A quarry group with its own workshop frees large blocks of stone that lie loose on its benches or have slid from the face. Drilling and splitting wastes stone, and fixed saws can't be brought to the block. The group needs a mobile diamond wire saw, carried by the type of telescopic handler it already runs, that one person can drive up, line up with the block and work from a safe distance.

The saw works outdoors in grit, slurry and frost. A new wire arrives as a joined loop and must go on at the block without being cut. If the wire breaks or runs dry, the saw must stop it unaided. Stops are needed at the operator, cab, supply and saw.

The handler is a 14 m, 4 t machine with stabilisers and 24 V controls. Its quick coupler has a 60 mm cross bar and, 570 mm below it, a tube for a 50 mm locking pin.

| Need | Target or limit |
|---|---|
| Machines a year | 6 |
| Width of block | 2.2 to 4.5 m |
| Depth in one pass | 3.0 m |
| Wire | 9 mm, pulled with up to 2,400 N |
| Wire speed | 25 to 35 m/s |
| Drag of the cut at 35 m/s | 500 N |
| Turning the cut, handler standing | 30° each way |
| Leaning the cut sideways | 10° each way |
| Width in travel, over everything | 3.0 m, fixed by the quarry gates |
| Mass with handler | 14 t at most |
| Site supply | 400 V, 63 A |
| Cooling water | at least 15 l/min from 4 bar |
| Safety of the wire | EN 15163 |

**Design reasoning**

**What the block and the gate ask**

A 4.5 m block has to pass between two pulleys at the foot of the saw. With 460 mm pulleys, their axles stand at least 2.48 m from the middle. In travel they must come in to about 1.18 m to leave room for guards inside 3.0 m. Each side therefore moves 1.3 m.

The wire pulls 2.4 kN. A pulley that turns it by 90° carries 3.4 kN, and one that turns it back carries 4.8 kN. The coupler can also lay the head flat, so legs and pivots must carry their own weight sideways.

**Getting narrow without tilting the legs**

A sliding crossbeam is the obvious choice. But 1.3 m of stroke doesn't fit in the 1.18 m available on each side, so it would need two stages, or two beams that pass each other, with slides in the slurry either way. A single hinged arm would lean its leg as it swings.

I hang each leg carrier on two parallel 1,340 mm links. The legs stay upright, and only greased pins move. The links swing from 17° inward to 59° outward. The upper pins sit 480 mm outward of the lower ones and 335 mm higher. This keeps the links' centre lines at least 361 mm apart; with level pins they would close to 247 mm at full opening.

With the leg run out, wire and weight turn the carrier with about 19 kNm: 2.4 × 4.2 + 2.4 × 0.9 + 4.0 × 1.1 + 3.0 × 0.8. At 0.36 m spacing that puts 53 kN in a link. Its welded box has 3,540 mm² of section, so thrust alone puts 15 MPa in it; the lower link's bending by its cylinder is still to be worked out.

**Going deep on a loop of fixed length**

If only the foot pulleys went down 3 m, the loop would need 6 m more wire, and a single take-up pulley would have to travel 3 m. Instead each leg has two stages of 1.7 m that move in step. The outer tube carries the top pulley down and the inner tube carries the foot pulley down twice as far. The outer run of wire grows by 1.7 m while the inner run shrinks by 1.7 m, so the 24.5 m loop fits throughout.

The outer tube is 200 × 200 × 5 mm and the inner 160 × 160 × 5 mm. At full depth the wire bends the outer tube at the carrier's lower roller with about 9 kNm, or 37 MPa.

**Taking up what the fold frees**

From closed to open, half the lower span grows by 1.54 m. I put the inner pulley on a truss in front of the lower link. As the link rises, the run from the leg's top to this pulley shortens by about 0.9 m, and shorter wraps give back most of the rest. A seventh pulley, on a 1,020 mm lever, takes up the remainder within 17° of its 40° range.

The lever floats on a cylinder with an accumulator. Wire and lever ask about 5.5 kNm at worst, and the cylinder is rated at 5.9 kNm. A throttle slows the lever if the wire breaks.

**Driving the wire**

An electric motor of this power would put a heavy lump on top of a moving leg. A 32 cm³ hydraulic motor weighs 11 kg, and its pump can stay on the handler's tail. It turns the left top pulley directly.

At 350 bar it gives 0.93 × 32 × 350 / 20π = 166 Nm. The pack's 26 kW of oil power, at an assumed efficiency of 0.88, leaves 650 N at 35 m/s. The wire wraps about half a turn; holding 500 N out of 2,400 N needs a friction of only 0.07 on the rubber.

The pulley overhangs its bearings so that a loop can go on from the front. That puts 4.8 × 131 / 67 = 9.4 kN on the front bearing, hence a sealed spherical roller there and a ball bearing behind. The idlers straddle the wire plane with two ball bearings each.

**Holding and aiming the head**

A 70 mm kingpin gives 33° of swivel each way and a slewing ring 13° of side tilt. All head movements use direct cylinders with no gearing. Eight of the nine have load-holding valves; the tensioner is left free. Masses below are estimates.

- Each arm carries 715 kg at up to 1.15 m: about 10 kNm with its links. The 80/45 cylinder is rated at 18.4 kNm.
- Raising a leg takes 4.0 kN of weight and 2.4 kN of wire pull. The feed is rated at 12.6 kN.
- The inner leg weighs 1.6 kN and the wire lifts it with 2.4 kN. The extension is rated at 9 kN.
- One arm open and one closed loads the tilt with about 11 kNm from the carriers and legs. It is rated at 18.6 kNm.
- The swivel is rated at 13.6 kNm. Laid flat with one arm open and one closed, the head would ask an estimated 16.4 kNm of it. The swivel couldn't swing that back, and its valve holds 19.7 kNm, only 1.2 times the load. The controller must therefore read the arm cylinders' stroke sensors and keep the two arms within 20° of each other; this rule isn't in the model yet and must be added before release. The carriers then stand at most 0.47 m unevenly instead of 1.54 m. Even with the head swivelled, that takes off 0.715 × 9.81 × 1.07 × cos 33° = 6.3 kNm and leaves about 10 kNm.

**Making six a year**

Castings would need patterns for a handful of parts. I use laser-cut S355 plate, sawn hollow section and turned bosses, welded on jigs. Lugs and turned bosses are bored first and mandrels hold them in line, so the large frame never needs a boring mill. Only bush seats, the slewing ring's seats and the rollers' mounting holes are finished after welding.

The link pins and the kingpin are 42CrMo4, hardened and ground, in bronze bushes. Pulleys are two milled aluminium halves that clamp a bought rubber liner; 42 wheels a year don't repay a mould.

The handler, power pack, cylinders, valves, slewing ring, rollers and bearings are bought.

**Hoses, water and stops**

Oil, water and cable run through a drag chain on the boom, then rise through the tip axis, where tipping only bends them. One multi-coupling joins them to the head. The motor's case drain has its own hose.

Three 3 mm jets aim below the left foot pulley. At 4 bar they pass 0.62 × 21 mm² × 28 m/s, or 22 l/min.

The operator works by radio. Two stop loops hold two force-guided relays that feed the valve bank's solenoids. A flow switch trips a dry wire; the tension sensor and the lever's run trip a broken one.

**Putting it together**

Bushes go into the finished weldments. The frame takes its valves, lever, links and arm cylinders, then the carriers. The legs slide in from below, and their cylinders, pulleys, guards and hoses follow. The wrist joins at the kingpin, and the whole head hooks onto the coupler.

To change a wire, the operator draws two pins, pushes back the sliding part of each apex guard and lays the loop on through the open hood fronts.

**Check against the brief**

- Block width: met, 1.96 to almost 5.0 m between pulley rims.
- Depth: met, 3.4 m.
- Wire and pull: the groove suits 9 mm wire; the tensioner meets 2,400 N with little reserve, as 55 kN × 0.12 m = 6.6 kNm against 5.5 kNm.
- Speed: met, up to 40 m/s.
- Drag: 650 N calculated for 500 N; hose, valve and pulley losses are to be worked out and tested.
- Turning and leaning: met, 33° and 13°.
- Travel width: missed. The head folds to 2.99 m, from the right guard to the left water fitting, with only 10 mm left for build errors, but the handler's stabiliser feet stand 3.07 m across when fully raised, at 65°. They would have to swing up about 3° further to pass the gates. Before release the handler's maker must therefore move the stabiliser cylinders' upper pins, by about 33 mm down and 8 mm inward. By the geometry, the same cylinders would then bring the feet to 2.97 m and still push them 130 mm under the tyres. Their shortest lever would fall from 255 to 233 mm, which costs 9% of the force; whether the rest is enough, and whether the handler has room for the pins there, has to be settled with the maker. The model that follows still has the pins in their old places.
- Mass: handler and pack are 10.75 t and the head is estimated at 2.7 t; to be weighed against 14 t.
- Supply: met, 30 kW draws about 55 A at 400 V. 24 V controls: met, 91 W of the outlet's 240 W. Coupler: met, hooks for the 60 mm bar and a 50 mm pin 570 mm below.
- Water: 22 l/min if 4 bar reach the lance. 15 l/min needs 1.9 bar there; the hoses' loss is to be worked out and tested.
- Grit, slurry and frost: bearings are sealed and the lance drains, but the water valve and hoses need a drain that the model lacks.
- Wire change, radio and stops: provided. EN 15163: to be assessed, with the wire's run-down after a trip, as its drive has no brake.
- Six a year: the processes suit it.

These weak spots stay open:

- Beyond 4.5 m of telescope with the boom under 55°, the handler lacks stability on a slope, and at full reach and low it would tip; its limiter forbids that region. The handler's maker must confirm its setting for this head.
- Folded and clear of the handler, the machine is about 9.8 m long or 3.9 m high. The group has yet to say whether its roads allow that.
- The rails under the carriers only steady the head on the block; they can't bear its whole weight. A limit on setting it down must be added.

Besides the points above, one more holds up release and is not yet in the model that follows:

- An uncoupled head needs a stand. One must come with each saw, with its seats under the head and a footing worked out so that the folded 2.7 t head can't topple.

design.py (build123d, millimetres) builds the pieces and their assembly, and ends with product, the parts list, where each made piece names the folder of its shop programs. Its other words: bodies: what moves as one, the first standing still; joins: how the copies of a body hold; joints: a tree, each at 0 in the pose drawn; loops: pins that close a linkage; couples: gears, screws, belts and cables; cables: drawn only; order: each copy with the way it comes from, and how far; show: about six seconds of the product at work; yearly: how many are made in a year; spec: the ratings, loads, sizes and flows of such a product; drives: what moves each axis; tools: tool points with their payload. Part 1 of 5:

FILE: design.py
"""Mobile diamond wire saw: a folding hydraulic saw head on a telescopic handler."""

import math
from collections import defaultdict, namedtuple

from build123d import *


def polar(length, angle, about=(0, 0)):
    return (about[0] + length * math.cos(math.radians(angle)), about[1] + length * math.sin(math.radians(angle)))


def grid(dx, dy, about=(0, 0)):
    return [(about[0] + i * dx / 2, about[1] + j * dy / 2) for i in (-1, 1) for j in (-1, 1)]


def circle_of(pitch_d, count, start=0):
    return [polar(pitch_d / 2, start + k * 360 / count) for k in range(count)]


def shifted(points, by):
    return [(x + by[0], y + by[1]) for x, y in points]


# Outlines are lists of corners (x, y) or (x, y, radius). In the saw head x runs outward, y rearward and z up.

# ---- Pose and ranges
LIFT, REACH, TIP, SWIVEL, FOLD = 24, 2300, -2, 17, 25
LIFT_RANGE, BOOM_STROKE = (0, 65), 3500  # two stages give 7 m
TIP_RANGE = (-12, 114)  # against the boom, 126 degrees
TILT_RANGE, SWIVEL_RANGE = 13, 33
FOLD_RANGE = (-17, 59)  # links from the plumb line: cuts 2 to 5 m wide; the cylinders close with the head under 3 m wide
LEG_STROKE = 1700  # two stages give 3.4 m
LEVER_RANGE = (-9, 31)  # the loop takes 0 to 17 degrees over the fold; below that lie 260 mm of wire for the bow and for splices
# The fold's last degree inward is for travel, with the legs up. Past the plumb line the controller keeps the lever above -3.
STEER_RANGE, STABILISER_RANGE = 30, (-7, 65)  # the feet reach 130 mm under the tyres

# ---- Fastenings; all screws are 8.8 or better and go in with medium threadlocker
CLEAR = {4: 4.5, 6: 6.6, 8: 9, 10: 11, 12: 13.5, 16: 17.5}  # clearance holes, ISO 273 medium
PITCH = {4: 0.7, 6: 1, 8: 1.25, 10: 1.5, 12: 1.75, 16: 2}
WELD_GAP = 0.1  # round a hub in its cut hole, which the welder dresses until the hub goes in
LEAD_IN = 1
PIN_PLAY = 0.1
JIG_PLAY = 0.1  # on a pin's hole; lugs and bosses are bored first and welded on the jig's mandrel, which holds them in line to 0.2
PRESS, CLOSING = 0.09, 0.08  # a bush is that much over its seat, and its bore closes by that much as it goes in

# Grease nipple, DIN 71412 A M8 x 1
NIPPLE_D = 8  # thread, major diameter
NIPPLE_DEEP = 5.5  # length of the thread
NIPPLE_AF = 9  # hexagon, across flats
NIPPLE_BODY = 3  # height of the hexagon
NIPPLE_ANGLE = 0  # the head's lean from the thread's axis
NIPPLE_Z = 3  # height at which the head's axis leaves the thread's
NIPPLE_OUT = 0  # along the head's axis to its foot
NIPPLE_HEAD = 6.5  # diameter of the head's bead, which the coupler grips
RELIEF_D = 29.3  # under the head, for the grinding wheel
CLIP_D, CLIP_T, CLIP_GROOVE, CLIP_SLOT = 35, 1.5, 28.6, 1.6  # spiral retaining ring in a DIN 471 groove for 30 mm
# Bore circlip, DIN 472 80 x 2.5
SNAP_T = 2.5  # ring thickness
SNAP_LUG = 8.5  # height of the lugs, across the ring
SNAP_B = 7  # ring's width opposite the gap
SNAP_HOLE = 3  # plier holes
SNAP_GROOVE = 83.5  # groove diameter
SNAP_GAP = 10.0  # gap between the lugs, fitted
SNAP_SLOT = 2.65  # groove width

# ---- Depths of the head, from front to rear
WIRE_Y = -20
FRONT_Y, REAR_Y, FACE_T = 170, 430, 10  # outer faces of frame and carriers
MID_Y, GAP = (FRONT_Y + REAR_Y) / 2, REAR_Y - FRONT_Y - 2 * FACE_T
WEB_T, SHEET_T, TUBE_WALL = 6, 3, 5

# ---- Pivots
PIN_D, CAP_D, CAP_T, CAP_CHAMFER = 50, 90, 10, 2
CAP_SINK = 2.24 * 12  # ISO 10642 M12
PIN_SHORT = 0.2  # of the plates, so that the caps clamp
PIN_L = REAR_Y - FRONT_Y - PIN_SHORT
PIN_TAP, PIN_DRILL = 26, 33
BUSH_L, BUSH_FLANGE, BUSH_FLANGE_T, BUSH_LEAD_IN = 45, 80, 5.5, 2
END_FLOAT = 1  # of a hub with its bushes, in a fork that is welded on a distance tube
HUB_D, HUB_BORE, HUB_L = 90, 60, GAP - 2 * BUSH_FLANGE_T - END_FLOAT
SEAT_STEP, SEAT_ROOM = 2.5, 3  # the shoulder behind a bush, and the room before it
EYE_PIN_D, EYE_PIN_HEAD, EYE_PIN_HEAD_T, EYE_PIN_END = 30, 50, 8, 8
PIN_SHIM_D, PIN_SHIM_T = 42, 2  # DIN 988, under the pin's ring; picked from 0.5 to 4 thick to suit tube, plate and paint
EYE_PIN_FLOAT = PIN_SHIM_T + 0.4
PIN_HOLE, EYE_HOLE, EYE_CLEAR = PIN_D + JIG_PLAY, EYE_PIN_D + JIG_PLAY, EYE_PIN_D + 1
TUBE_HOLE = EYE_PIN_D + 0.25  # drilled through both walls
PIN_BOSS_D, WELD_BEVEL = 70, 2  # let into a plate that the mill can't take, and dressed flush
EYE_BOSS_D, EYE_BOSS_T, EYE_BOSS_SPIGOT = 80, 15, 50
PIN_FLAT, KEEPER, KEEPER_PLAY = 20, (12, 30), 0.2  # a keeper beside the head's flat holds the pin still, so that only the cylinder's eye turns
FORK_GAP, FORK_T = 35, 15
FORK_W = FORK_GAP + 2 * FORK_T

# ---- Frame
LOWER_PIN, UPPER_PIN = (470, 0), (950, 335)
ARM_RAM_BASE = (52, -135)
LEVER_PIN, TENSION_BASE = (935, 905), (922, 770)
DECK_Z = 240
FRAME_FLANK = [(120, -825), (225, -520), (225, -400), (310, -290), (400, -128), (555, -80, 60)]
FRAME_OUTLINE = [(0, -900, 60), *FRAME_FLANK, (1000, 225, 60), (1000, 445), (600, 445), (310, 250),
                 (-270, 250), (-552, 400), (-1015, 400, 60), (-1015, 265, 60), *[(-x, *rest) for x, *rest in FRAME_FLANK[::-1]]]
BRACKET_OUTLINE = [(600, 445), (1000, 445), (1000, 970, 60), (865, 970, 60)]  # butt-welded on, as the laser takes 1500 mm
FRAME_WEBS = {"Frame spine": ((0, -800), (0, DECK_Z - FACE_T)), "Wing web": ((590, 20), (800, 110)),
              "Tongue web": ((211, -520), (114, -800)), "Bracket web": ((986, 455), (986, 720))}
DECK_ENDS = (-265, 305)
WING_ROOF = [(-875, 387), (-556, 387), (-272, 236)]
BRACKET_ROOF = [(312, 236), (610, 436), (675, 562)]
GABLE_T, GABLE_OUTLINE = 20, [(-95, -190, 30), (95, -190, 30), (140, -85, 30), (0, 130, 60), (-140, -85, 30)]
GABLE_ROOF = [(-105, -60), (0, 100), (105, -60)]
GABLE_FLOOR = ((-96, -55), (96, -55))  # closes the roof to a tube, as the two arm cylinders push unequally
PAD_T, GABLE_PAD = 25, (200, 80)
SHELF_Z, SHELF_T, SHELF_X, SHELF_Y = 435, 10, (-365, 245), (380, 590)
SHELF_STAYS, SHELF_STAY_Z = (-250, 220), 170
VALVE_AT, VALVE_SIZE, VALVE_SCREWS = (20, 285), (480, 170, 110), (440, 130)
VALVE_SECTIONS, VALVE_PITCH, VALVE_PORTS, SOLENOID_Z = 10, 40, ((-30, 170), (30, 140)), 65  # ports: y and height
TENSION_BLOCK_AT, TENSION_BLOCK, TENSION_BLOCK_SCREWS = (165, 425), (110, 80, 100), (60, 50)
ACCUMULATOR_D, ACCUMULATOR_L, ACCUMULATOR_Z = 120, 145, 65
WATER_VALVE_AT, WATER_VALVE, WATER_VALVE_SCREWS = (-600, 220), (90, 130, 50), [(-35, 0), (35, 0)]

# ---- Links
LINK_L, LINK_W, LINK_DEPTH, LINK_WEB_T, LINK_WEB_AT = 1340, 125, 216, 5, 52
HOSE_LOOP_AT, HOSE_LOOP_D, HOSE_LOOP_H, HOSE_LOOP_R = (680, 1120), 10, 140, 20  # the hoses are strapped in these
CARRIER_LOOP_AT = (230, -70)
KNEE = polar(LINK_L, FOLD - 90, LOWER_PIN)  # the carrier's lower pin


def on_link(along, outward):
    return polar(outward, FOLD, polar(along, FOLD - 90))


# The truss stands in front of the lower link; its sizes start at the link's upper pin.
TRUSS_Y, TRUSS_GAP = 92.5, 105
TRUSS_W = TRUSS_GAP + 2 * WEB_T
ARM_RAM_EYE, STORE_AXLE = (345, -955), (1300, -1150)
TRUSS_OUTLINE = [on_link(440, -62), on_link(880, -62), (280, -965, 40), (440, -1135, 30), (1365, -1222, 60), (1365, -1100, 60), (880, -915), on_link(440, 62)]
TRUSS_WINDOW = [(360, -610, 10), (785, -1015, 10), (548, -1015, 10)]
TRUSS_BACK = [(245, -395), (874, -926), (1250, -1069)]
TRUSS_WEBS = {"Truss sole": ((450, -1124), (1250, -1199)), "Truss side": (on_link(470, -46), on_link(950, -46)),
              "Truss rib": ((385, -615), (795, -1007))}
STUB_SIZE, STUB_AT = 100, (505, 1090)  # between link and truss
BEAM_SECTION, BEAM_X, BEAM_Z, BEAM_MITRE = (120, 60, 4), (445, 1230), -1078, 35
BEAM_POST_SIZE, BEAM_POST_X, BEAM_PAD, BEAM_PAD_T, BEAM_SCREWS = 90, 520, (110, 176), 12, grid(70, 150)
CHEEK_Y, CHEEK_R = -106.5, 240
CHEEK_NECK = [(-250, -10), (45, -10), (45, 70, 30), (-40, 105), (-250, 105)]
CHEEK_WINDOW = [(-150, -85, 12), (-10, -185, 90), (125, -115, 12), (20, -55, 90)]

# ---- Carriers; sizes start at the lower pin
LEG_X = 1110
CARRIER_PIN = (UPPER_PIN[0] - LOWER_PIN[0], UPPER_PIN[1] - LOWER_PIN[1])
BRACE_START, BRACE_SLOPE, BRACE_L, BRACE_H, BRACE_T = (-60, -160), -11.5, 930, 75, 5  # the rail that bears on the block
BRACE_SCREWS, BRACE_PAD = [(120, 45), (480, 45), (840, 58), (880, 32)], (300, 200, 15)
BRACE_EDGE = 13  # the carrier's plates end above the rail's inside radii, which are drawn sharp
BRACE_SHIM = (820, 60, 10)  # behind the carrier, cut from the sheet that fills the measured gap
RAIL_EYE, RAIL_EYE_HOLE = [(0, -25), (55, -25, 24), (55, 25, 24), (0, 25)], (26, [(30, 0)])


def on_brace(along, up):
    return polar(up, BRACE_SLOPE + 90, polar(along, BRACE_SLOPE, BRACE_START))


CARRIER_OUTLINE = [on_brace(10, BRACE_EDGE), on_brace(BRACE_L - 10, BRACE_EDGE), (930, -300), (1290, -300, 20), (1295, -105, 20), (1235, 0), (1235, 410), (1285, 465, 20),
                   (1285, 700, 20), (925, 700), (440, 415, 70), (270, 170), (-80, 70, 70)]
CARRIER_WINDOW = [(490, 20, 20), (985, 20, 20), (985, 375, 20), (800, 375, 20), (640, 225, 20), (490, 225, 20)]
CARRIER_SLOT, CARRIER_SLOTS = (170, 26), [(40, -25), (150, 25), (260, 25), (370, 25)]  # height and slant
CARRIER_WEBS = {"Carrier keel": (on_brace(150, 24), on_brace(850, 24)), "Carrier deck": ((110, 6), (985, 6)),
                "Carrier roof": ((615, 500), (890, 662)), "Carrier lintel": ((800, 390), (985, 390))}
CARRIER_WALL_X, CARRIER_WALL_Z = 122, (-180, 585)
ROLLER_D, ROLLER_PLAY, ROLLER_AXLE = 90, 0.1, 30  # the tread gives by what the tube strays along its length
# Each roller's axle hangs off centre on two shoulder screws in reamed holes. One is locked home in the axle, and its key turns the roller onto the tube;
# the other then draws the axle against its wall
ROLLER_THROW, ROLLER_SHORT, SETTING_FLOAT = 2, 2, 1
SHOULDER_D, SHOULDER_L, SHOULDER_THREAD, SHOULDER_HEAD = 16, 40, 18, (24, 11, 8)  # ISO 7379 16 x 40, M12
FACE_ROLLERS, SIDE_ROLLERS = (-150, 565), (-240, 645)
ROLLER_WINDOW, ROLLER_LUG = (GAP, 92), (90, 42)
STOOL_T, STOOL_OUTLINE = 20, [(760, 385), (850, 385), (850, 700), (880, 720), (880, 1000, 20), (720, 1000, 20), (720, 720), (660, 690), (660, 640), (760, 555)]
POST_FOOT, POST_TOP, POST_EDGE, POST_W = 705, 2885, 910, (265, 65)
STOOL_SCREWS = [(805, z) for z in (425, 490, 555)]
POST_PAD_Z, TAP_PAD_T = (720, 1020), 12
POST_Y = (-89, FRONT_Y - STOOL_T - TAP_PAD_T)
POST_WEB = ((POST_EDGE - POST_W[0] + 16, POST_FOOT + 85), (POST_EDGE - POST_W[1] + 8, POST_TOP - 5))
FEED_Y, FEED_SHELF_Z, FEED_SHELF, FEED_FLANGE, FEED_SCREWS = 555, -215, (GAP, 190, 15), (115, 20), 90
FEED_HOLE, FEED_STAY = 72, [(0, -212), (25, -238), (185, -238, 10), (185, -195, 10), (25, 120, 10), (0, 120)]  # the stays stand on the carrier's walls

# ---- Legs; heights start at the carrier's lower pin
OUTER_TUBE, OUTER_Z = (200, 5), (-315, 2390)
INNER_TUBE, INNER_Z = (160, 5), (-660, 2000)
FOOT_AXLE_Z, TOP_AXLE_Z = -580, 2605
COLLAR_W, COLLAR_LEVEL = 300, 100
FEED_LUG = [(0, -38), (163, -38, 35), (163, 38, 35), (0, 38)]
LEG_FLANGE, LEG_FLANGE_SCREWS, LEG_HOLE = (196, 15), (96, 110), 80
RUNNER_RING, RUNNER_CHEEK, RUNNER_CHEEK_AT = (172, 8, 110), (182, 44, 12), 68  # rollers on the inner tube
TRACK_ROLLER_D, TRACK_ROLLER_W, TRACK_ROLLER_STUD, TRACK_ROLLER_COLLAR = 32, 14, 25, (15, 11)  # KRE32-PP
SLAT_ROLLER_STUD, STUD_NUT = 22, (18, 6)
EXTENSION_PINS, EYE_SPACER = (-610, 2470), (40, 57.5)  # the spacers are faced to suit the tube's measured bore
EYE_SPACER_BORE = EYE_PIN_D + 0.2
HEAD_BASE, HEAD_PLATE_T, HEAD_TOP = (235, 230, 12), 20, 105
HEAD_Y = MID_Y - OUTER_TUBE[0] / 2
HEAD_Z = OUTER_Z[1] + LEG_FLANGE[1] + HEAD_BASE[2]
HEAD_STAY = [(0, 0), (180, 0), (180, 90, 20), (40, 260, 20), (0, 260)]
FOOT_PAD, FOOT_PAD_T = (136, 104), 12
GUARD_BRACKET = [(-55, -60, 20), (150, -140), (290, -140, 15), (290, 40, 15), (160, 40), (135, 15), (-55, 15)]  # it cradles the boss, under the collar's roller
GUARD_SCREWS, GUARD_PAD = [(245, -110), (245, -45), (245, 20)], (60, 180)
SHOE_AT, SHOE, SHOE_PITCH = (235, -75), (60, 150), 70  # lines the guard's foot, where a thrown wire strikes
SHOE_SCREWS = [(SHOE_AT[0], SHOE_AT[1] + end * SHOE_PITCH / 2) for end in (-1, 1)]

# ---- Hoods and wire guards
HOOD_R, HOOD_WINDOW_R, HOOD_INNER, HOOD_LOW, HOOD_BACK_LOW = 285, 182, -188, -240, -185
HOOD_Y, HOOD_BACK_T, HOOD_LIP, HOOD_SLOT = -90, 8, 7, 176
HOOD_SCREWS = grid(206, 80, (0, -110))
GUIDE_AT, GUIDE_SIZE, GUIDE_SCREWS = (-185, 255), (150, 70, 12), [(25, 0), (55, 0)]
GUIDE_WASHER_T = 1.6
UPPER_GUARD, UPPER_GUARD_Z = (240, 90), (365, 2425)
LOWER_GUARD, LOWER_GUARD_Z, LOWER_GUARD_X = (260, 100), (-735, 2175), 295
GUARD_Y = HOOD_Y + SHEET_T + UPPER_GUARD[0] / 2
SEAL_STRIP, SEAL_X = (1990, 40, 6), 258
LANCE_D, LANCE_WALL, LANCE_RUN, LANCE_BEND, LANCE_R, LANCE_TIP, LANCE_Z = 20, 2, 280, 30, 60, 50, -650
LANCE_BACK, LANCE_SOCKET, LANCE_TAP = 135, (28, 25), 16  # the inlet stands free behind the guard
BARB_D, BARB_PITCH, BARB_L, BARB_HEX, BARB_TAIL, BARB_BORE = 18, 1.5, 12, (24, 7), (13, 14.3, 28), 10  # hose barb M18 x 1.5 for 13 mm hose
JET_D, WEEP_D = 3, 2  # 22 l/min in all, and a drain against frost
JETS = ((260, 3), (300, 10), (332, 15))  # under the axle, and rise: a fan that passes below the pulley and follows the straight or bowed wire into the kerf
APEX_GUARD, APEX_GUARD_L, APEX_GUARD_N, APEX_GUARD_Y = (130, 75), 1370, 290, -34
SLAT, SLAT_PLAY, SLAT_SPAN, SLAT_END = (120, 35), 0.5, (-2120, -780), -350  # along the wire, from the inner pulley
SLAT_N = APEX_GUARD_N - SHEET_T - SLAT_PLAY
SLAT_ROLLERS, SLAT_ROLLER_N = (870, 1080), SLAT_N - SLAT[1] - TRACK_ROLLER_D / 2 - 0.2
SLAT_KNOB = (-815, SLAT_N - 20)
PLUNGER_AT, PLUNGER_HOLE, SLAT_PARKS = 975, 9, range(405, 706, 50)  # the plunger holds the slat while its pin is drawn
PLUNGER_D, PLUNGER_PITCH, PLUNGER_PAD = 16, 1.5, (36, 10)
GUARD_EYE_T, GUARD_EYE_R, GUARD_EYE_ARM = 4, 55, [(-45, 20), (45, -20), (160, 215), (160, 243), (55, 243), (55, 280), (5, 280)]  # notched for the slat's end
APEX_HOOD_R, APEX_WINDOW_R, APEX_HOOD_Y, APEX_RIM_SPAN, APEX_PLATE_SPAN = 279, 195, (-95, 23), (40, 150), (32, 158)
KNOB_D, KNOB_H = 45, 22

# ---- Tension lever; x runs from its pin to the apex pulley, y down
LEVER_L, LEVER_ANGLE, TENSION_EYE = 1020, 190, (500, 150)
APEX = polar(LEVER_L, LEVER_ANGLE, LEVER_PIN)
LEVER_OUTLINE = [(-62, -60, 58), (1085, -62, 60), (1085, 62, 60), (700, 110), (545, 198, 40), (455, 198, 40), (400, 60, 60), (-62, 60, 58)]
LEVER_WEBS = {"Lever top": ((60, -48), (965, -48)), "Lever sole": ((620, 106), (965, 64))}
LEVER_THROAT = [(60, 48), (560, 48), (630, 99.5)]  # over the cylinder's eye to the sole, so that the box is closed against the overhung pulley's twist

# ---- Pulleys; z runs forward from the wire
WIRE_D, WIRE_R = 9, 222
PULLEY_D, HALF_T, HALF_FLANGE_T = 460, 20, 6
LINER_BORE, LINER_D, GROOVE_R = 400, 454, 5
LIP_D, LIP_H, LINER_PINCH = 428, 4, 0.5  # a lip on each half keeps the liner's foot in at 40 m/s
POCKET, POCKET_FLOOR = (160, 370), 6
PULLEY_BORE, PULLEY_SCREWS = 100, circle_of(126, 6)
WHEEL_HUB_FLANGE, WHEEL_HUB_Z = 150, (-34, 30)
BEARING_BORE, BEARING_D, BEARING_W = 40, 80, 18  # 6208-2RS
BEARING_SHOULDER = 70
SEAL_D, SEAL_W, IDLER_SEAL_D, SEAL_SUNK, SEAL_LEAD_IN = 50, 8, 72, 0.5, 1.8  # DIN 3760 AS 50 x 72 x 8 and 50 x 80 x 8, packed with grease behind
IDLER_SEAT, SLEEVE_D = BEARING_D - 0.02, BEARING_BORE - 0.02  # N7 and g6, as the outer rings turn
SLEEVE_PILOT_L, BOSS_FACE = 12, -40
SLEEVE_FRONT = BEARING_W + 0.1  # proud of the bearings, so that the screw clamps the sleeve and leaves them free of preload
WASHER_D, WASHER_T, SHAFT_WASHER_T = 49, 6, 12
HUB_CAP_D, HUB_CAP_T, HUB_CAP_SPIGOT, HUB_CAP_ROOM = 96, 9, 7, (77.8, 12.5)
HUB_CAP_BEAD, HUB_CAP_CHAMFER = [(79.5, -HUB_CAP_SPIGOT), (80.8, -5.2), (80.8, -4.8), (79.8, -3.7), (79.8, 0)], 3  # ramped both ways
CAP_TONGUES, CAP_GAP, CAP_GAP_W, CAP_GAP_R = 4, (10, 70), 6, 39.5  # the gaps' start and span; the tongues snap in at 65 N
PRY_NOTCH_R, PRY_NOTCH_DEEP = 46, 2
CAP_GROOVE_D, CAP_GROOVE_Z = 81.2, (22.7, 26.2)
BOSS_D, BOSS_TAP, BOSS_DRILL = 80, 44, 52
BOSS_Y = WIRE_Y - BOSS_FACE
LEG_BOSS_L, TRUSS_BOSS_L = 188, 138
LEVER_BOSS_L, LEVER_JOURNAL, JOURNAL_PLAY = 343, (70, 12.5), 0.3
GUARD_WASHER = (100, 2.5)

# ---- Wire drive; z runs rearward from the wire
HOUSING_D, HOUSING_FLANGE, HOUSING_FLANGE_T, HOUSING_FRONT = 110, 170, 15, 38
HOUSING_SCREWS, DRIVE_BEARINGS = circle_of(146, 4), (50, 122)
MAIN_BEARING_W = 28  # BS2-2208-2RS, for the 9 kN behind the overhung pulley
MOTOR_PILOT, MOTOR_PILOT_L, MOTOR_SCREWS = 100, 8, circle_of(125, 4, 45)  # ISO 3019-2 100 B4
MOTOR_SHAFT_D, MOTOR_SHAFT_L, MOTOR_FLANGE, MOTOR_BODY = 25, 50, (118, 15), (104, 180)
SHAFT_NOSE_D, SHAFT_MIDDLE_D, SHAFT_Z, SHAFT_TAIL_Z = 35, 48, (-28, 178), 141
NOSE_KEY, TAIL_KEY = (10, 8, 50, 5), (8, 7, 32, 4)  # DIN 6885 A: width, height, length, depth in the shaft
SHAFT_CHAMFER, SHAFT_TAP, SHAFT_DRILL, PILOT_PLAY = 0.5, 32, 40, 0.05
SPACER_L, SPACER_BORE = DRIVE_BEARINGS[0] + WHEEL_HUB_Z[0], BEARING_BORE + 0.2
COUPLING_D, COUPLING_NECK, COUPLING_HUB_L, COUPLING_GAP, COUPLING_SCREW = 65, (48, 28), 35, 20, 15  # jaw coupling, size 28
JAWS, JAW_SPAN, JAW_H, JAW_BORE, SPIDER_BORE = 4, 23, 17.5, 40, 30

# ---- Wrist, in the head's sizes with swivel and tilt at rest
KING_Y, KING_D, KING_Z, KING_LUG_T, KING_LUG = 640, 70, (-370, 155), 25, (400, 85)
KING_HUB_D, KING_HUB_BORE, KING_BUSH_L, KING_BUSH_FLANGE = 130, 85, 70, 115
KING_HUB_L, KING_HOLE = KING_Z[1] - KING_Z[0] - 2 * KING_LUG_T - 2 * BUSH_FLANGE_T - END_FLOAT, KING_D + JIG_PLAY
KING_GUSSET = [(0, 0), (150, 0), (150, 15), (0, 70)]  # in line with the frame's spine
KING_MID, KING_LUG_Z = sum(KING_Z) / 2, (KING_Z[0] + KING_LUG_T / 2, KING_Z[1] - KING_LUG_T / 2)
KING_RIBS = [((FACE_T / 2, z), (KING_LUG[0] / 2 + 20, z)) for z in KING_LUG_Z]  # inside the frame, behind the lugs on both sides of the spine
SWIVEL_RAM_Z, SWIVEL_CRANK, SWIVEL_BASE_X = 75, 150, 525
SWIVEL_LUG = [(-36, 0), (160, 0), (160, 10), (25, 96, 34), (-36, 96, 34)]
SWIVEL_RIB = ((330, SWIVEL_RAM_Z), (680, SWIVEL_RAM_Z))  # inside the frame, behind the lugs
YOKE_Y, YOKE_T, YOKE_RIB_Z, YOKE_RIB_W = 775, 25, -260, 190
TILT_Z, TILT_CRANK, TILT_BASE_X, TILT_EYE_X = -170, 420, -320, 205  # the cylinder lies across the middle, inside the links' sweep
YOKE_OUTLINE = [(TILT_EYE_X - 40, -TILT_CRANK - 42, 38), (TILT_EYE_X + 40, -TILT_CRANK - 42, 38), (TILT_EYE_X + 40, -280, 80), (180, -80, 80), (180, 100, 80), (110, 300, 20),
                (-110, 300, 20), (-180, 100, 80), (-180, -110, 80), (TILT_EYE_X - 40, -TILT_CRANK + 60, 40)]
TILT_LUG, TILT_LUG_T, TILT_SPACER = [(-38, -38, 36), (112, -38, 5), (112, 38, 5), (-38, 38, 36)], 10, (75, 60)  # spacer: from the pin, and across
RING_D, RING_RACE, RING_BORE, RING_H, RING_STEP = 420, 330, 240, 66, 10  # slewing ring, on screws of class 10.9
RING_SEAT, RING_FIT, RING_ROOM = 3, 0.1, 4  # seats that are milled after welding: depth, play on the pilot, and room at the other wall
RING_GAP = RING_H - 2 * RING_SEAT
YOKE_SEAT, ADAPTER_SEAT = (RING_BORE - RING_FIT, RING_RACE + RING_ROOM), RING_D + RING_FIT
RING_INNER_SCREWS, RING_OUTER_SCREWS = circle_of(280, 8, 22.5), circle_of(380, 8, 22.5)
ADAPTER_Y, ADAPTER_T = YOKE_Y + YOKE_T + RING_GAP, 25
ADAPTER_BACK = ADAPTER_Y + ADAPTER_T
# The plate with the ring's seat fits the mill; its skirt is butt-welded on afterwards, well away from the seat
ADAPTER_HALF, ADAPTER_Z, SKIRT_HALF = 250, (-700, 150), 360
SKIRT_FLANK = [(180, -945, 15), (180, -790), (SKIRT_HALF, -770, 15), (SKIRT_HALF, -450, 15), (275, -400), (ADAPTER_HALF, -400), (ADAPTER_HALF, ADAPTER_Z[0])]
SKIRT_OUTLINE = [*SKIRT_FLANK, *[(-x, *rest) for x, *rest in SKIRT_FLANK[::-1]]]
ADAPTER_OUTLINE = [(-ADAPTER_HALF, ADAPTER_Z[0]), (ADAPTER_HALF, ADAPTER_Z[0]), (ADAPTER_HALF, ADAPTER_Z[1], 40), (-ADAPTER_HALF, ADAPTER_Z[1], 40)]
ADAPTER_CLAMPS, YOKE_CLAMPS = grid(180, 600, (0, -200)), [(-70, 190), (70, 190), (0, -215), (200, -280)]  # holes for the mill's fixture
ADAPTER_HOLE = 310  # a key reaches the inner ring's screws through it
ADAPTER_WING = [(0, -450), (365, -500, 20), (365, -680, 20), (0, -690)]  # swept back by the swivel's range
STOP_BOX_AT, STOP_BOX, STOP_BOX_SCREWS, STOP_BOX_FLOOR = (290, -590), (68, 53), (40, 54), 3
BULKHEAD, BULKHEAD_AT, SERVICE_AT, SERVICE_WINDOW = (280, 280), (-260, 220), (-260, 300), (200, 50)
SERVICE_FLANGE, SERVICE_SCREWS, SERVICE_BODY, SERVICE_PITCH, SERVICE_TAIL = (260, 100), (230, 70), (200, 70, 50), 38, 25
TIP_PIN = (1200, -550)
HOOK_X, HOOK_T, HOOK_BAR, HOOK_BAR_D, LOCK_AT = 240, 20, (990, -130), 60, (990, -700)  # the handler's coupler
HOOK_OUTLINE = [(ADAPTER_BACK, -760), (1050, -760, 55), (1050, -640, 40), (950, -540), (950, -175), (1065, -175, 8), (1065, -55, 50), (ADAPTER_BACK, 30)]
PROP_SIZE, PROP_L, PROP_LEAN, PROP_Z = 100, 540, 33, -850
PROP_HOLES, PROP_BAR_L = (320, 410, 500), 140

# ---- Control box
BOX_AT, BOX_SIZE, BOX_WALL, BOX_SCREWS = (-165, 485), (400, 200, 500), 2, (300, 140)
LEAD_D, POWER_D = 6, 10
BOX_GLANDS = {"supply": (60, 450, POWER_D), "stop": (10, 450, LEAD_D), "valves": (-40, 450, POWER_D),  # y, z and the cable that each grips
              "inclinometer": (60, 370, LEAD_D), "water": (10, 370, LEAD_D), "tension": (-40, 370, LEAD_D), "reducer": (10, 290, LEAD_D)}
BOARD_SIZE, BOARD_SCREWS, BOARD_HOLE, BOARD_AT, BOSS_H = (160, 120, 2), (148, 108), 4.3, (85, 250), 12
HEADER_AT, HEADER_H = {"J1": (-35, 50), "J4": (40, 50), "J3": (-40, -50), "J2": (35, -50)}, 12  # keyed headers, each with its own number of poles
FUSE_AT, FUSE_PEG = {"F1": (-35, 34), "F2": (-55, 21)}, 2.7
CONTROLLER_SIZE, CONTROLLER_SCREWS, CONTROLLER_AT = (170, 230, 45), (150, 210), (-100, 150)
LID_SCREWS = (BOX_SIZE[0] - 24, BOX_SIZE[2] - 24)
INCLINOMETER_AT, INCLINOMETER_SIZE, INCLINOMETER_SCREWS = (-330, 60), (90, 60, 30), [(-35, 0), (35, 0)]

# ---- Cylinders: bore, rod, tube, stroke, pin to pin when closed, pin to gland, pin, widths of the eyes at base and rod, pin to valve block
Ram = namedtuple("Ram", "bore rod tube stroke closed body pin base_w eye_w valve swings", defaults=[None, True])
VALVE_BLOCK = (76, 28, 48)  # port block or load-holding valve: along the barrel, above it, across
ARM_RAM = Ram(80, 45, 95, 520, 806, 750, EYE_PIN_D, TRUSS_GAP - 1, TRUSS_GAP - 1, 290)
TILT_RAM = Ram(63, 35, 75, 200, 425, 372, EYE_PIN_D, FORK_GAP - 1, FORK_GAP - 1, 150)
SWIVEL_RAM = Ram(90, 40, 105, 200, 425, 372, EYE_PIN_D, FORK_GAP - 1, FORK_GAP - 1, 130)
TENSION_RAM = Ram(63, 35, 75, 100, 442, 300, EYE_PIN_D, GAP - 1, TRUSS_GAP - 1, 100)
FEED_RAM = Ram(50, 30, 60, LEG_STROKE + 10, 2025, 1880, EYE_PIN_D, 0, FORK_GAP - 1, 1700, swings=False)
EXTENSION_RAM = Ram(63, 45, 73, LEG_STROKE + 10, EXTENSION_PINS[1] - EXTENSION_PINS[0] - 1, 2950, EYE_PIN_D, 139, FORK_GAP - 1, 0, swings=False)
LIFT_RAM = Ram(160, 90, 185, 1015, 1280, 1200, 60, 120, 120)
TIP_RAM = Ram(140, 60, 155, 455, 815, 720, 50, 200, 88)
STABILISER_RAM = Ram(120, 60, 135, 490, 663, 620, 30, 80, 80)
BOOM_RAM = Ram(90, 60, 105, BOOM_STROKE + 10, 3950, 3880, 40, 0, 0)

# ---- Handler; y runs rearward from the front axle, +x is the cab's side
WHEELBASE, TRACK, TYRE_R, TYRE_W, RIM_R, TYRE_LUGS = 3070, 1930, 620, 410, 320, 18
STEER_X, AXLE_D = 720, 200
CHASSIS_X = (180, 330)
CHASSIS_SIDE = [(-760, 480), (3900, 480), (3900, 1950, 120), (3480, 2020, 120), (2650, 1250), (500, 1250), (-760, 1130)]
CROSS_BEAM, CROSS_BEAM_Y = [(-660, 370, 50), (660, 370, 50), (660, 800, 50), (540, 920, 40), (330, 920), (260, 1130, 40), (-260, 1130, 40), (-330, 920),
                            (-540, 920, 40), (-660, 800, 50)], (-1060, -760)
SIDE_BOX_X, SIDE_BOX_Y, SIDE_BOX_Z = 1150, (800, 2280), (480, 900)
CAB_X = (335, 1175)
CAB_SIDE = [(745, 905), (2255, 905), (2330, 1290, 400), (2650, 1590, 60), (2590, 2000, 900), (2400, 2430, 350), (1500, 2480, 3000), (860, 2370, 450), (430, 1520, 150)]
CAB_ARCH = [(2170, 905), (2315, 905), (2390, 1280, 400), (2720, 1590), (2590, 1635), (2265, 1322, 400)]
DOOR = [(790, 985), (2170, 985), (2250, 1330, 400), (2570, 1640, 30), (2520, 2000, 900), (2350, 2370, 300), (1500, 2410, 3000), (980, 2330, 350), (640, 1580, 250)]
DOOR_WINDOWS = [[(1075, 1690, 40), (1790, 1780, 120), (1790, 2345, 50), (1075, 2275, 80)], [(735, 1625, 30), (1025, 1680, 30), (1025, 2230, 15)],
                [(1925, 1795, 30), (2500, 1850, 30), (2320, 2315, 200), (1925, 2345, 30)]]
BONNET_X, BONNET_SIDE = (-1150, -330), [(790, 480), (2290, 480), (2350, 1250, 100), (2250, 1560, 150), (1100, 1450, 200), (790, 1150, 150)]
BOOM_PIN, BOOM_PIN_D = (3650, 1850), 90
BOOM_AXIS_Z = -140
OUTER_BOOM, MIDDLE_BOOM, INNER_BOOM = (300, 420, 250, -4800), (260, 370, -200, -4930), (220, 320, -320, -4990)  # width, height, rear and front end
BOOM_WALL, BOOM_PLAY = 10, 0.3
BOOM_RAM_Z = (-210, -75)
LIFT_BASE, LIFT_EYE = (3350, 800), (-1450, -470)
NOSE_PIN, NOSE_PIN_D, TIP_BASE, TIP_CRANK = (-5400, -1150), 60, (-5093, -146), polar(250, 105)
NOSE_SIDE, NOSE_T = [(-4945, 60), (-4945, -400), (-5290, -1290, 100), (-5540, -1220, 100), (-5230, 60, 100)], 25
NOSE_SOCKET = ((-5310, -5230), (-160, -30))  # y and z
STABILISER_Y, STABILISER_PIN, STABILISER_BASE, STABILISER_EYE, STABILISER_FOOT = -900, (600, 430), (400, 850), (1400, 350), (1720, 130)
LAMP_AT, MIRRORS_AT, BEACON_AT = (560, -960, 1430), ((-1060, 150, 2160), (1330, 700, 2180)), (1050, 2050, 2480)
PACK_Y, PACK_W, PACK_SCREWS = (3900, 4850), 1500, [(3800, 620), (3800, 980)]
CHAIN_X, CHAIN_R, TRAY, TRAY_Y, TRAY_SCREWS = -60, 200, (220, 60), (-4300, -450), (-4200, -2400, -550)
TRAY_HOLES = [(diameter, y - TRAY_Y[0]) for diameter, y in zip((14, CLEAR[10], 14), TRAY_SCREWS)]  # the middle one places the tray
TRAY_WASHER_T = 2
MAST_Y, MAST_H, MAST_SCREWS = -5075, 430, grid(70, 70)
REST_Y, REST_H, REST_SCREWS = -4882, 305, [(-35, -10), (35, -10)]  # under the chain, on the middle section

# ---- The boulder that is to be cut: its outline, and sections (y, scale, shift in x and z) from front to rear
BOULDER_AT = (-180, -5150)
BOULDER = [(-1050, 0), (550, 0), (1130, 100), (1400, 360), (1450, 610), (1260, 1030), (940, 1280), (650, 1520), (260, 1650), (-230, 1730), (-820, 1670), (-1160, 1520),
           (-1320, 1310), (-1620, 1140), (-1880, 1030), (-1960, 790), (-1880, 420), (-1540, 160)]
BOULDER_SECTIONS = [(-1150, 0.3, -250, 480), (-980, 0.6, -120, 190), (-600, 0.86, -20, 0), (0, 1, 0, 0), (550, 0.92, 60, 0), (950, 0.65, 0, 130), (1120, 0.3, -100, 450)]


# ======== Shapes that several pieces share

BASED = (Align.CENTER, Align.CENTER, Align.MIN)
HUNG = (Align.CENTER, Align.CENTER, Align.MAX)


def profile(corners):
    """A flat outline with its corner radii."""
    points = [c[:2] for c in corners]
    clockwise = sum(a[0] * b[1] - a[1] * b[0] for a, b in zip(points, points[1:] + points[:1])) < 0
    with BuildSketch() as sketch:
        Polygon(*(points[::-1] if clockwise else points), align=None)
        for x, y, *radius in corners:
            if radius:
                fillet(sketch.vertices().sort_by_distance((x, y, 0))[0], radius[0])
    return sketch.sketch


def oblong(length, width, radius=0, about=(0, 0)):
    a, b, c, d = grid(length, width, about)
    return [(*p, radius) if radius else p for p in (a, c, d, b)]


def plate(thickness, outline, holes=(), windows=()):
    """A flat piece about its middle plane; holes are (diameter, centres)."""
    with BuildPart() as piece:
        extrude(profile(outline), amount=thickness / 2, both=True)
        for window in windows:
            extrude(profile(window), amount=thickness, both=True, mode=Mode.SUBTRACT)
        for diameter, centres in holes:
            with Locations(*centres):
                Hole(diameter / 2)
    return piece.part


def strip(ends, width, thickness=WEB_T):
    return plate(thickness, oblong(math.floor(math.dist(*ends)), width))


def band(line, width, thickness, radius):
    """A strip that is bent along its middle line, with that inside radius."""
    with BuildPart() as piece:
        with BuildSketch():
            with BuildLine():
                FilletPolyline(*line, radius=radius + thickness / 2)
                offset(amount=thickness / 2, side=Side.BOTH)
            make_face()
            for end, before in ((line[0], line[1]), (line[-1], line[-2])):
                with Locations(Location(end, math.degrees(math.atan2(end[1] - before[1], end[0] - before[0])))):
                    Rectangle(thickness, 2 * thickness, align=(Align.MIN, Align.CENTER), mode=Mode.SUBTRACT)
        extrude(amount=width / 2, both=True)
    return piece.part


def box_section(width, height, wall, length, mitres=(0, 0), cross_holes=()):
    """EN 10219 hollow section along z; a mitre moves its end with x."""
    with BuildPart() as piece:
        with BuildSketch(Plane.XY.offset(-width)):
            RectangleRounded(width, height, 2 * wall)
            RectangleRounded(width - 2 * wall, height - 2 * wall, wall, mode=Mode.SUBTRACT)
        extrude(amount=length + 2 * width)
        for z, mitre, keep in zip((0, length), mitres, (Keep.TOP, Keep.BOTTOM)):
            split(bisect_by=Plane((0, 0, z), z_dir=(-math.tan(math.radians(mitre)), 0, 1)), keep=keep)
        for z in cross_holes:
            with Locations(Location((0, 0, z), (0, 90, 0))):
                Hole(TUBE_HOLE / 2)
    return piece.part


def channel(width, height, wall, length, flange_holes=(), back_holes=()):
    """A channel along z with its back on y = 0; flange holes are (diameter, y, z, flanges), back holes (diameter, z)."""
    with BuildPart() as piece:
        with BuildSketch():
            Rectangle(width, height, align=(Align.CENTER, Align.MIN))
            with Locations((0, wall)):
                Rectangle(width - 2 * wall, height, align=(Align.CENTER, Align.MIN), mode=Mode.SUBTRACT)
        extrude(amount=length)
        for diameter, y, z, flanges in flange_holes:
            with Locations(*[Location((side * width / 2, y, z), (0, 90, 0)) for side in flanges]):
                Hole(diameter / 2, 2 * wall)
        for diameter, z in back_holes:
            with Locations(Location((0, 0, z), (90, 0, 0))):
                Hole(diameter / 2, 2 * wall)
    return piece.part


def steps_section(steps, start=0):
    """Half the section of a stepped round; steps are (diameter, z at which it ends)."""
    points = [(0, start)]
    for diameter, end in steps:
        points += [(diameter / 2, points[-1][1]), (diameter / 2, end)]
    return Plane.XZ * profile([*points, (0, points[-1][1])])


def rims(piece, *circles):
    """The round edges (diameter, z) about the z axis."""
    return [e for e in piece.edges().filter_by(GeomType.CIRCLE) for d, z in circles
            if abs(2 * e.radius - d) < 1e-3 and (e.arc_center - Vector(0, 0, z)).length < 1e-3]


def tapped_hole(size, tap, drill):
    """Half the section of a blind tapped hole that goes down from z = 0, with its drill point."""
    core = (size - PITCH[size]) / 2
    return Plane.XZ * profile([(0, 0), (size / 2 + 0.5, 0), (size / 2, -0.5), (size / 2, -tap), (core, -tap), (core, -drill), (0, -drill - core * math.tan(math.radians(20)))])


# ======== Pivots

def pivot_pin(diameter, length):
    with BuildPart() as pin:
        Cylinder((diameter - PIN_PLAY) / 2, length)
        chamfer(pin.edges().filter_by(GeomType.CIRCLE), LEAD_IN)
        for end in (Pos(0, 0, length / 2), Pos(0, 0, -length / 2) * Rot(180, 0, 0)):
            revolve(end * tapped_hole(12, PIN_TAP, PIN_DRILL), Axis.Z, mode=Mode.SUBTRACT)
    return pin.part


def pivot_hub(diameter, seat, length, bush_length):
    """Hollow bar with a seat for a bush at each end; the room between them holds the grease."""
    with BuildPart() as hub:
        Cylinder(diameter / 2, length)
        with Locations(Plane.XY.offset(length / 2), Plane.YX.offset(length / 2)):
            CounterBoreHole(seat / 2 - SEAT_STEP, seat / 2, bush_length + SEAT_ROOM, length / 2)
        chamfer(rims(hub, *[(d, end * length / 2) for d in (diameter, seat) for end in (1, -1)]), LEAD_IN)
        with Locations(Location((-diameter / 2, 0, 0), (0, 90, 0))):
            Hole(NIPPLE_D / 2, diameter / 2)
    return hub.part


def flanged_bush(bore, seat, length, flange):
    with BuildPart() as bush:
        revolve(steps_section([(seat + PRESS, 0), (flange, BUSH_FLANGE_T)], -length), Axis.Z)
        Hole((bore + CLOSING) / 2)
        chamfer(rims(bush, (seat + PRESS, -length), (bore + CLOSING, -length), (bore + CLOSING, BUSH_FLANGE_T)), LEAD_IN)
        chamfer(rims(bush, (flange, BUSH_FLANGE_T)), BUSH_LEAD_IN)
    return bush.part


def eye_pin(grip, kept=True):
    """A headed pin with a ring groove behind its grip, and a flat for its keeper."""
    shank, end = EYE_PIN_D - PIN_PLAY, -grip - EYE_PIN_END
    steps = [(shank, -grip - EYE_PIN_FLOAT - CLIP_SLOT), (CLIP_GROOVE, -grip - EYE_PIN_FLOAT), (shank, -CLIP_SLOT), (RELIEF_D, 0), (EYE_PIN_HEAD, EYE_PIN_HEAD_T)]
    with BuildPart() as pin:
        revolve(steps_section(steps, end), Axis.Z)
        chamfer(rims(pin, (shank, end), (EYE_PIN_HEAD, EYE_PIN_HEAD_T)), LEAD_IN)
        if kept:
            split(bisect_by=Plane.YZ.offset(PIN_FLAT), keep=Keep.BOTTOM)
    return pin.part


GRIPS = {"Slat pin": APEX_GUARD_Y - SLAT[0] / 2 - CHEEK_Y, "Fork pin": FORK_W, "Tilt pin": ADAPTER_T + RING_GAP + TILT_LUG_T,
         "Yoke pin": YOKE_T + FORK_GAP + TILT_LUG_T, "Truss pin": TRUSS_W + 2 * EYE_BOSS_T, "Leg pin": INNER_TUBE[0], "Tension pin": REAR_Y - FRONT_Y + 2 * EYE_BOSS_T}
LOCK_PIN_L = 2 * HOOK_X + HOOK_T - PIN_SHORT
KINGPIN_L = KING_Z[1] - KING_Z[0] - PIN_SHORT


def make_link_pin():
    return pivot_pin(PIN_D, PIN_L)


def make_kingpin():
    return pivot_pin(KING_D, KINGPIN_L)


def make_lock_pin():
    return pivot_pin(PIN_D, LOCK_PIN_L)


def make_pin_cap():
    with BuildPart() as cap:
        Cylinder(CAP_D / 2, CAP_T, align=BASED)
        chamfer(rims(cap, (CAP_D, CAP_T)), CAP_CHAMFER)
        with Locations((0, 0, CAP_T)):
            CounterSinkHole(CLEAR[12] / 2, CAP_SINK / 2, counter_sink_angle=90)
    return cap.part


def make_link_hub():
    return pivot_hub(HUB_D, HUB_BORE, HUB_L, BUSH_L)


def make_yoke_hub():
    return pivot_hub(KING_HUB_D, KING_HUB_BORE, KING_HUB_L, KING_BUSH_L)


def make_link_bush():
    return flanged_bush(PIN_D, HUB_BORE, BUSH_L, BUSH_FLANGE)


def make_kingpin_bush():
    return flanged_bush(KING_D, KING_HUB_BORE, KING_BUSH_L, KING_BUSH_FLANGE)


def make_slat_pin():
    return eye_pin(GRIPS["Slat pin"], kept=False)


def make_fork_pin():
    return eye_pin(GRIPS["Fork pin"])


def make_tilt_pin():
    return eye_pin(GRIPS["Tilt pin"])


def make_truss_pin():
    return eye_pin(GRIPS["Truss pin"])


def make_leg_pin():
    return eye_pin(GRIPS["Leg pin"])


def make_tension_pin():
    return eye_pin(GRIPS["Tension pin"])


def make_yoke_pin():
    return eye_pin(GRIPS["Yoke pin"])


def make_pin_keeper():
    return plate(EYE_PIN_HEAD_T, oblong(*KEEPER))


def make_pin_boss():
    with BuildPart() as boss:
        Cylinder(PIN_BOSS_D / 2, FACE_T)
        chamfer(boss.edges().filter_by(GeomType.CIRCLE), WELD_BEVEL)
        Hole(PIN_HOLE / 2)
        chamfer(rims(boss, (PIN_HOLE, FACE_T / 2), (PIN_HOLE, -FACE_T / 2)), LEAD_IN)
    return boss.part


def make_eye_boss():
    """Its spigot passes through the plate."""
    with BuildPart() as boss:
        revolve(steps_section([(EYE_BOSS_SPIGOT, 0), (EYE_BOSS_D, EYE_BOSS_T)], -WEB_T), Axis.Z)
        Hole(EYE_HOLE / 2)
        chamfer(rims(boss, (EYE_HOLE, EYE_BOSS_T), (EYE_HOLE, -WEB_T), (EYE_BOSS_SPIGOT, -WEB_T), (EYE_BOSS_D, EYE_BOSS_T)), LEAD_IN)
    return boss.part


# ======== Wrist

def adapter_blank():
    ring = [(x, TILT_Z + z) for x, z in RING_OUTER_SCREWS]
    return plate(ADAPTER_T, ADAPTER_OUTLINE, [(ADAPTER_HOLE, [(0, TILT_Z)]), (CLEAR[16], ring), (CLEAR[8], ADAPTER_CLAMPS)])


def make_adapter_plate():
    with BuildPart() as piece:
        add(adapter_blank())
        with Locations((0, TILT_Z, ADAPTER_T / 2)):
            Hole(ADAPTER_SEAT / 2, RING_SEAT)
    return piece.part


def make_adapter_skirt():
    return plate(ADAPTER_T, SKIRT_OUTLINE, [(EYE_CLEAR, [(TILT_BASE_X, TILT_Z - TILT_CRANK)])])


def make_adapter_wing():
    return plate(FACE_T, ADAPTER_WING, [(4, grid(*STOP_BOX_SCREWS, STOP_BOX_AT))])


def make_bulkhead():
    return plate(FACE_T, oblong(*BULKHEAD, 15, BULKHEAD_AT), [(10, grid(*SERVICE_SCREWS, SERVICE_AT))], [oblong(*SERVICE_WINDOW, 10, SERVICE_AT)])


def make_adapter_hook():
    with BuildPart() as hook:
        with BuildSketch():
            add(profile(HOOK_OUTLINE))
            with Locations((HOOK_BAR[0], HOOK_BAR[1] - HOOK_BAR_D / 2 - 0.5)):
                SlotCenterToCenter(HOOK_BAR_D, HOOK_BAR_D + 1, rotation=90, mode=Mode.SUBTRACT)  # drops over the coupler's bar
        extrude(amount=HOOK_T / 2, both=True)
        with Locations(LOCK_AT):
            Hole(PIN_HOLE / 2)
    return hook.part


def make_parking_prop():
    with BuildPart() as prop:
        add(box_section(PROP_SIZE, PROP_SIZE, TUBE_WALL, PROP_L, (PROP_LEAN - 90, 0)))
        with Locations(*[Location((0, 0, z), (90, 0, 0)) for z in PROP_HOLES]):
            Hole(TUBE_HOLE / 2)
    return prop.part


def make_prop_bar():
    with BuildPart() as bar:
        Cylinder(EYE_PIN_D / 2, PROP_BAR_L)
    return bar.part


def make_tilt_pad():
    return plate(PAD_T, oblong(76, 76, 30), [(EYE_HOLE, [(0, 0)])])


def make_tilt_lug():
    return plate(TILT_LUG_T, TILT_LUG, [(EYE_HOLE, [(0, 0)])])


def spacer_bar(length):
    with BuildPart() as bar:
        Box(TILT_SPACER[1], TILT_SPACER[1], length, align=BASED)
    return bar.part


def make_adapter_spacer():
    return spacer_bar(RING_GAP)


def make_yoke_spacer():
    return spacer_bar(FORK_GAP)


def yoke_blank():
    return plate(YOKE_T, YOKE_OUTLINE, [(16, RING_INNER_SCREWS), (EYE_HOLE, [(TILT_EYE_X, -TILT_CRANK)]), (CLEAR[8], YOKE_CLAMPS)])


def make_yoke_plate():
    with BuildPart() as piece:
        add(yoke_blank())
        with BuildSketch(Plane.XY.offset(-YOKE_T / 2)):
            Circle(YOKE_SEAT[1] / 2)
            Circle(YOKE_SEAT[0] / 2, mode=Mode.SUBTRACT)
        extrude(amount=RING_SEAT, mode=Mode.SUBTRACT)
    return piece.part


def make_yoke_crank():
    half, back = YOKE_RIB_W / 2, YOKE_Y - KING_Y
    outline = [(-36, -SWIVEL_CRANK - 36, 30), (36, -SWIVEL_CRANK - 36, 30), (36, -100), (half, -40, 40), (half, back), (-half, back), (-half, -40, 40), (-36, -100)]
    return plate(FORK_T, outline, [(KING_HUB_D + WELD_GAP, [(0, 0)]), (EYE_HOLE, [(0, -SWIVEL_CRANK)])])


def make_yoke_rib():
    half, back = YOKE_RIB_W / 2, YOKE_Y - KING_Y
    return plate(FORK_T, [(-half, -half, 90), (half, -half, 90), (half, back), (-half, back)], [(KING_HUB_D + WELD_GAP, [(0, 0)])])


# ======== Frame

def both_sides(*points):
    return [(side * x, z) for x, z in points for side in (-1, 1)]


def frame_plate(more_holes):
    return plate(FACE_T, FRAME_OUTLINE, [(PIN_BOSS_D + WELD_GAP, both_sides(LOWER_PIN, UPPER_PIN)), more_holes])


def make_frame_front():
    return frame_plate((EYE_CLEAR, both_sides(ARM_RAM_BASE)))


def make_frame_back():
    return frame_plate((6, shifted(INCLINOMETER_SCREWS, INCLINOMETER_AT) + shifted(WATER_VALVE_SCREWS, WATER_VALVE_AT)))


def make_bracket_plate():
    return plate(FACE_T, BRACKET_OUTLINE, [(PIN_BOSS_D + WELD_GAP, [LEVER_PIN]), (EYE_BOSS_SPIGOT + WELD_GAP, [TENSION_BASE])])

def make_frame_deck():
    return plate(FACE_T, oblong(DECK_ENDS[1] - DECK_ENDS[0], GAP, about=(sum(DECK_ENDS) / 2, MID_Y)), [(10, grid(*VALVE_SCREWS, VALVE_AT))])


def make_frame_spine():
    return strip(FRAME_WEBS["Frame spine"], GAP, FACE_T)


def make_wing_web():
    return strip(FRAME_WEBS["Wing web"], GAP)


def make_tongue_web():
    return strip(FRAME_WEBS["Tongue web"], GAP)


def make_bracket_web():
    return strip(FRAME_WEBS["Bracket web"], GAP)


BEND_R = 15


def make_wing_roof():
    return band(WING_ROOF, GAP, WEB_T, BEND_R)


def make_bracket_roof():
    return band(BRACKET_ROOF, GAP, WEB_T, BEND_R)


def make_gable():
    return plate(GABLE_T, GABLE_OUTLINE, [(EYE_HOLE, both_sides(ARM_RAM_BASE))])


def make_gable_roof():
    return band(GABLE_ROOF, TRUSS_GAP + PAD_T, WEB_T, 2 * BEND_R)


def make_gable_floor():
    return strip(GABLE_FLOOR, TRUSS_GAP + PAD_T)


def make_gable_pad():
    return plate(PAD_T, oblong(*GABLE_PAD, 30), [(EYE_HOLE, both_sides((ARM_RAM_BASE[0], 0)))])


def make_kingpin_lug():
    (width, radius), root = KING_LUG, REAR_Y - KING_Y
    outline = [(-width / 2, root), (width / 2, root), (width / 2, root + 20), (radius - 15, radius, 65), (15 - radius, radius, 65), (-width / 2, root + 20)]
    return plate(KING_LUG_T, outline, [(KING_HOLE, [(0, 0)])])


def make_kingpin_gusset():
    return plate(FACE_T, KING_GUSSET)


def make_kingpin_rib():
    return strip(KING_RIBS[0], GAP, FACE_T)


def make_swivel_rib():
    return strip(SWIVEL_RIB, GAP, FORK_T)


def make_swivel_lug():
    return plate(FORK_T, SWIVEL_LUG, [(EYE_HOLE, [(0, KING_Y - SWIVEL_CRANK - REAR_Y)])])


def make_shelf():
    outline = oblong(SHELF_X[1] - SHELF_X[0], SHELF_Y[1] - SHELF_Y[0], 10, (sum(SHELF_X) / 2, sum(SHELF_Y) / 2))
    return plate(SHELF_T, outline, [(CLEAR[8], grid(*BOX_SCREWS, BOX_AT) + grid(*TENSION_BLOCK_SCREWS, TENSION_BLOCK_AT))])


def make_shelf_stay():
    top = SHELF_Z - SHELF_T
    return plate(FACE_T, [(REAR_Y, SHELF_STAY_Z), (REAR_Y + 30, SHELF_STAY_Z), (SHELF_Y[1] - 15, top - 30), (SHELF_Y[1] - 15, top), (REAR_Y, top)])


# ======== Links

def make_link_plate():
    with BuildPart() as piece:
        with BuildSketch():
            with Locations((LINK_L / 2, 0)):
                SlotCenterToCenter(LINK_L, LINK_W)
        extrude(amount=WEB_T / 2, both=True)
        with Locations((0, 0), (LINK_L, 0)):
            Hole((HUB_D + WELD_GAP) / 2)
    return piece.part


def make_link_web():
    return plate(LINK_WEB_T, oblong(LINK_L - HUB_D / 2, LINK_DEPTH - 2 * WEB_T))


def make_hose_loop():
    """A staple of solid bar; the hoses pass under it."""
    with BuildPart() as loop:
        with BuildLine(Plane.XZ):
            FilletPolyline((-LINK_WEB_AT, 0), (-LINK_WEB_AT, HOSE_LOOP_H), (LINK_WEB_AT, HOSE_LOOP_H), (LINK_WEB_AT, 0), radius=HOSE_LOOP_R)
        with BuildSketch():
            with Locations((-LINK_WEB_AT, 0)):
                Circle(HOSE_LOOP_D / 2)
        sweep()
    return loop.part


STUB_L = MID_Y - LINK_DEPTH / 2 - TRUSS_Y - TRUSS_W / 2
BEAM_POST_L = TRUSS_Y - TRUSS_W / 2 - CHEEK_Y - 2 * BEAM_PAD_T


def make_truss_stub():
    return box_section(STUB_SIZE, STUB_SIZE, WEB_T, STUB_L)


def make_truss_plate():
    return plate(WEB_T, TRUSS_OUTLINE, [(BOSS_D + WELD_GAP, [STORE_AXLE]), (EYE_BOSS_SPIGOT + WELD_GAP, [ARM_RAM_EYE])], [TRUSS_WINDOW])


def make_truss_back():
    return band(TRUSS_BACK, TRUSS_GAP, WEB_T, BEND_R)


def make_truss_sole():
    return strip(TRUSS_WEBS["Truss sole"], TRUSS_GAP)


def make_truss_side():
    return strip(TRUSS_WEBS["Truss side"], TRUSS_GAP)


def make_truss_rib():
    return strip(TRUSS_WEBS["Truss rib"], TRUSS_GAP)


def make_beam_post():
    return box_section(BEAM_POST_SIZE, BEAM_POST_SIZE, TUBE_WALL, BEAM_POST_L)


def make_post_flange():
    return plate(BEAM_PAD_T, oblong(*BEAM_PAD, 12), [(10, BEAM_SCREWS)])


def make_beam_flange():
    return plate(BEAM_PAD_T, oblong(*BEAM_PAD, 12), [(CLEAR[10], BEAM_SCREWS)])


def make_front_beam():
    return box_section(*BEAM_SECTION, BEAM_X[1] - BEAM_X[0], (0, BEAM_MITRE))


def make_pulley_cheek():
    with BuildPart() as cheek:
        with BuildSketch():
            Circle(CHEEK_R)
            Rectangle(2 * CHEEK_R, CHEEK_R, align=(Align.CENTER, Align.MIN), mode=Mode.SUBTRACT)
            add(profile(CHEEK_NECK))
            add(profile(CHEEK_WINDOW), mode=Mode.SUBTRACT)
        extrude(amount=WEB_T / 2, both=True)
        Hole(EYE_HOLE / 2)
    return cheek.part


# ======== Carriers

OUTER_ROLL = OUTER_TUBE[0] / 2 + ROLLER_PLAY + ROLLER_D / 2  # from the leg's axis to a roller's
INNER_ROLL = INNER_TUBE[0] / 2 + ROLLER_PLAY + ROLLER_D / 2
LUG_ROLL = OUTER_ROLL - (REAR_Y - MID_Y)  # from a carrier's face


def make_carrier_plate():
    with BuildPart() as piece:
        with BuildSketch():
            add(profile(CARRIER_OUTLINE))
            add(profile(CARRIER_WINDOW), mode=Mode.SUBTRACT)
            with Locations(*[(LEG_X, z) for z in FACE_ROLLERS]):
                RectangleRounded(*ROLLER_WINDOW, 5, mode=Mode.SUBTRACT)
            with Locations(*[Location((LEG_X, z), slant) for z, slant in CARRIER_SLOTS]):
                SlotOverall(*CARRIER_SLOT, mode=Mode.SUBTRACT)
        extrude(amount=FACE_T / 2, both=True)
        with Locations((0, 0), CARRIER_PIN):
            Hole((PIN_BOSS_D + WELD_GAP) / 2)
        with Locations(*[(LEG_X + x, z) for x, z in both_sides(*[(OUTER_ROLL, z) for z in SIDE_ROLLERS])]):
            Hole(SHOULDER_D / 2)
        with Locations(*[on_brace(*screw) for screw in BRACE_SCREWS], *STOOL_SCREWS):
            Hole(10 / 2)
    return piece.part


def make_carrier_wall():
    return plate(WEB_T, oblong(CARRIER_WALL_Z[1] - CARRIER_WALL_Z[0], GAP))


def make_carrier_keel():
    return strip(CARRIER_WEBS["Carrier keel"], GAP)


def make_carrier_deck():
    return strip(CARRIER_WEBS["Carrier deck"], GAP)


def make_carrier_roof():
    return strip(CARRIER_WEBS["Carrier roof"], GAP)


def make_carrier_lintel():
    return strip(CARRIER_WEBS["Carrier lintel"], GAP)
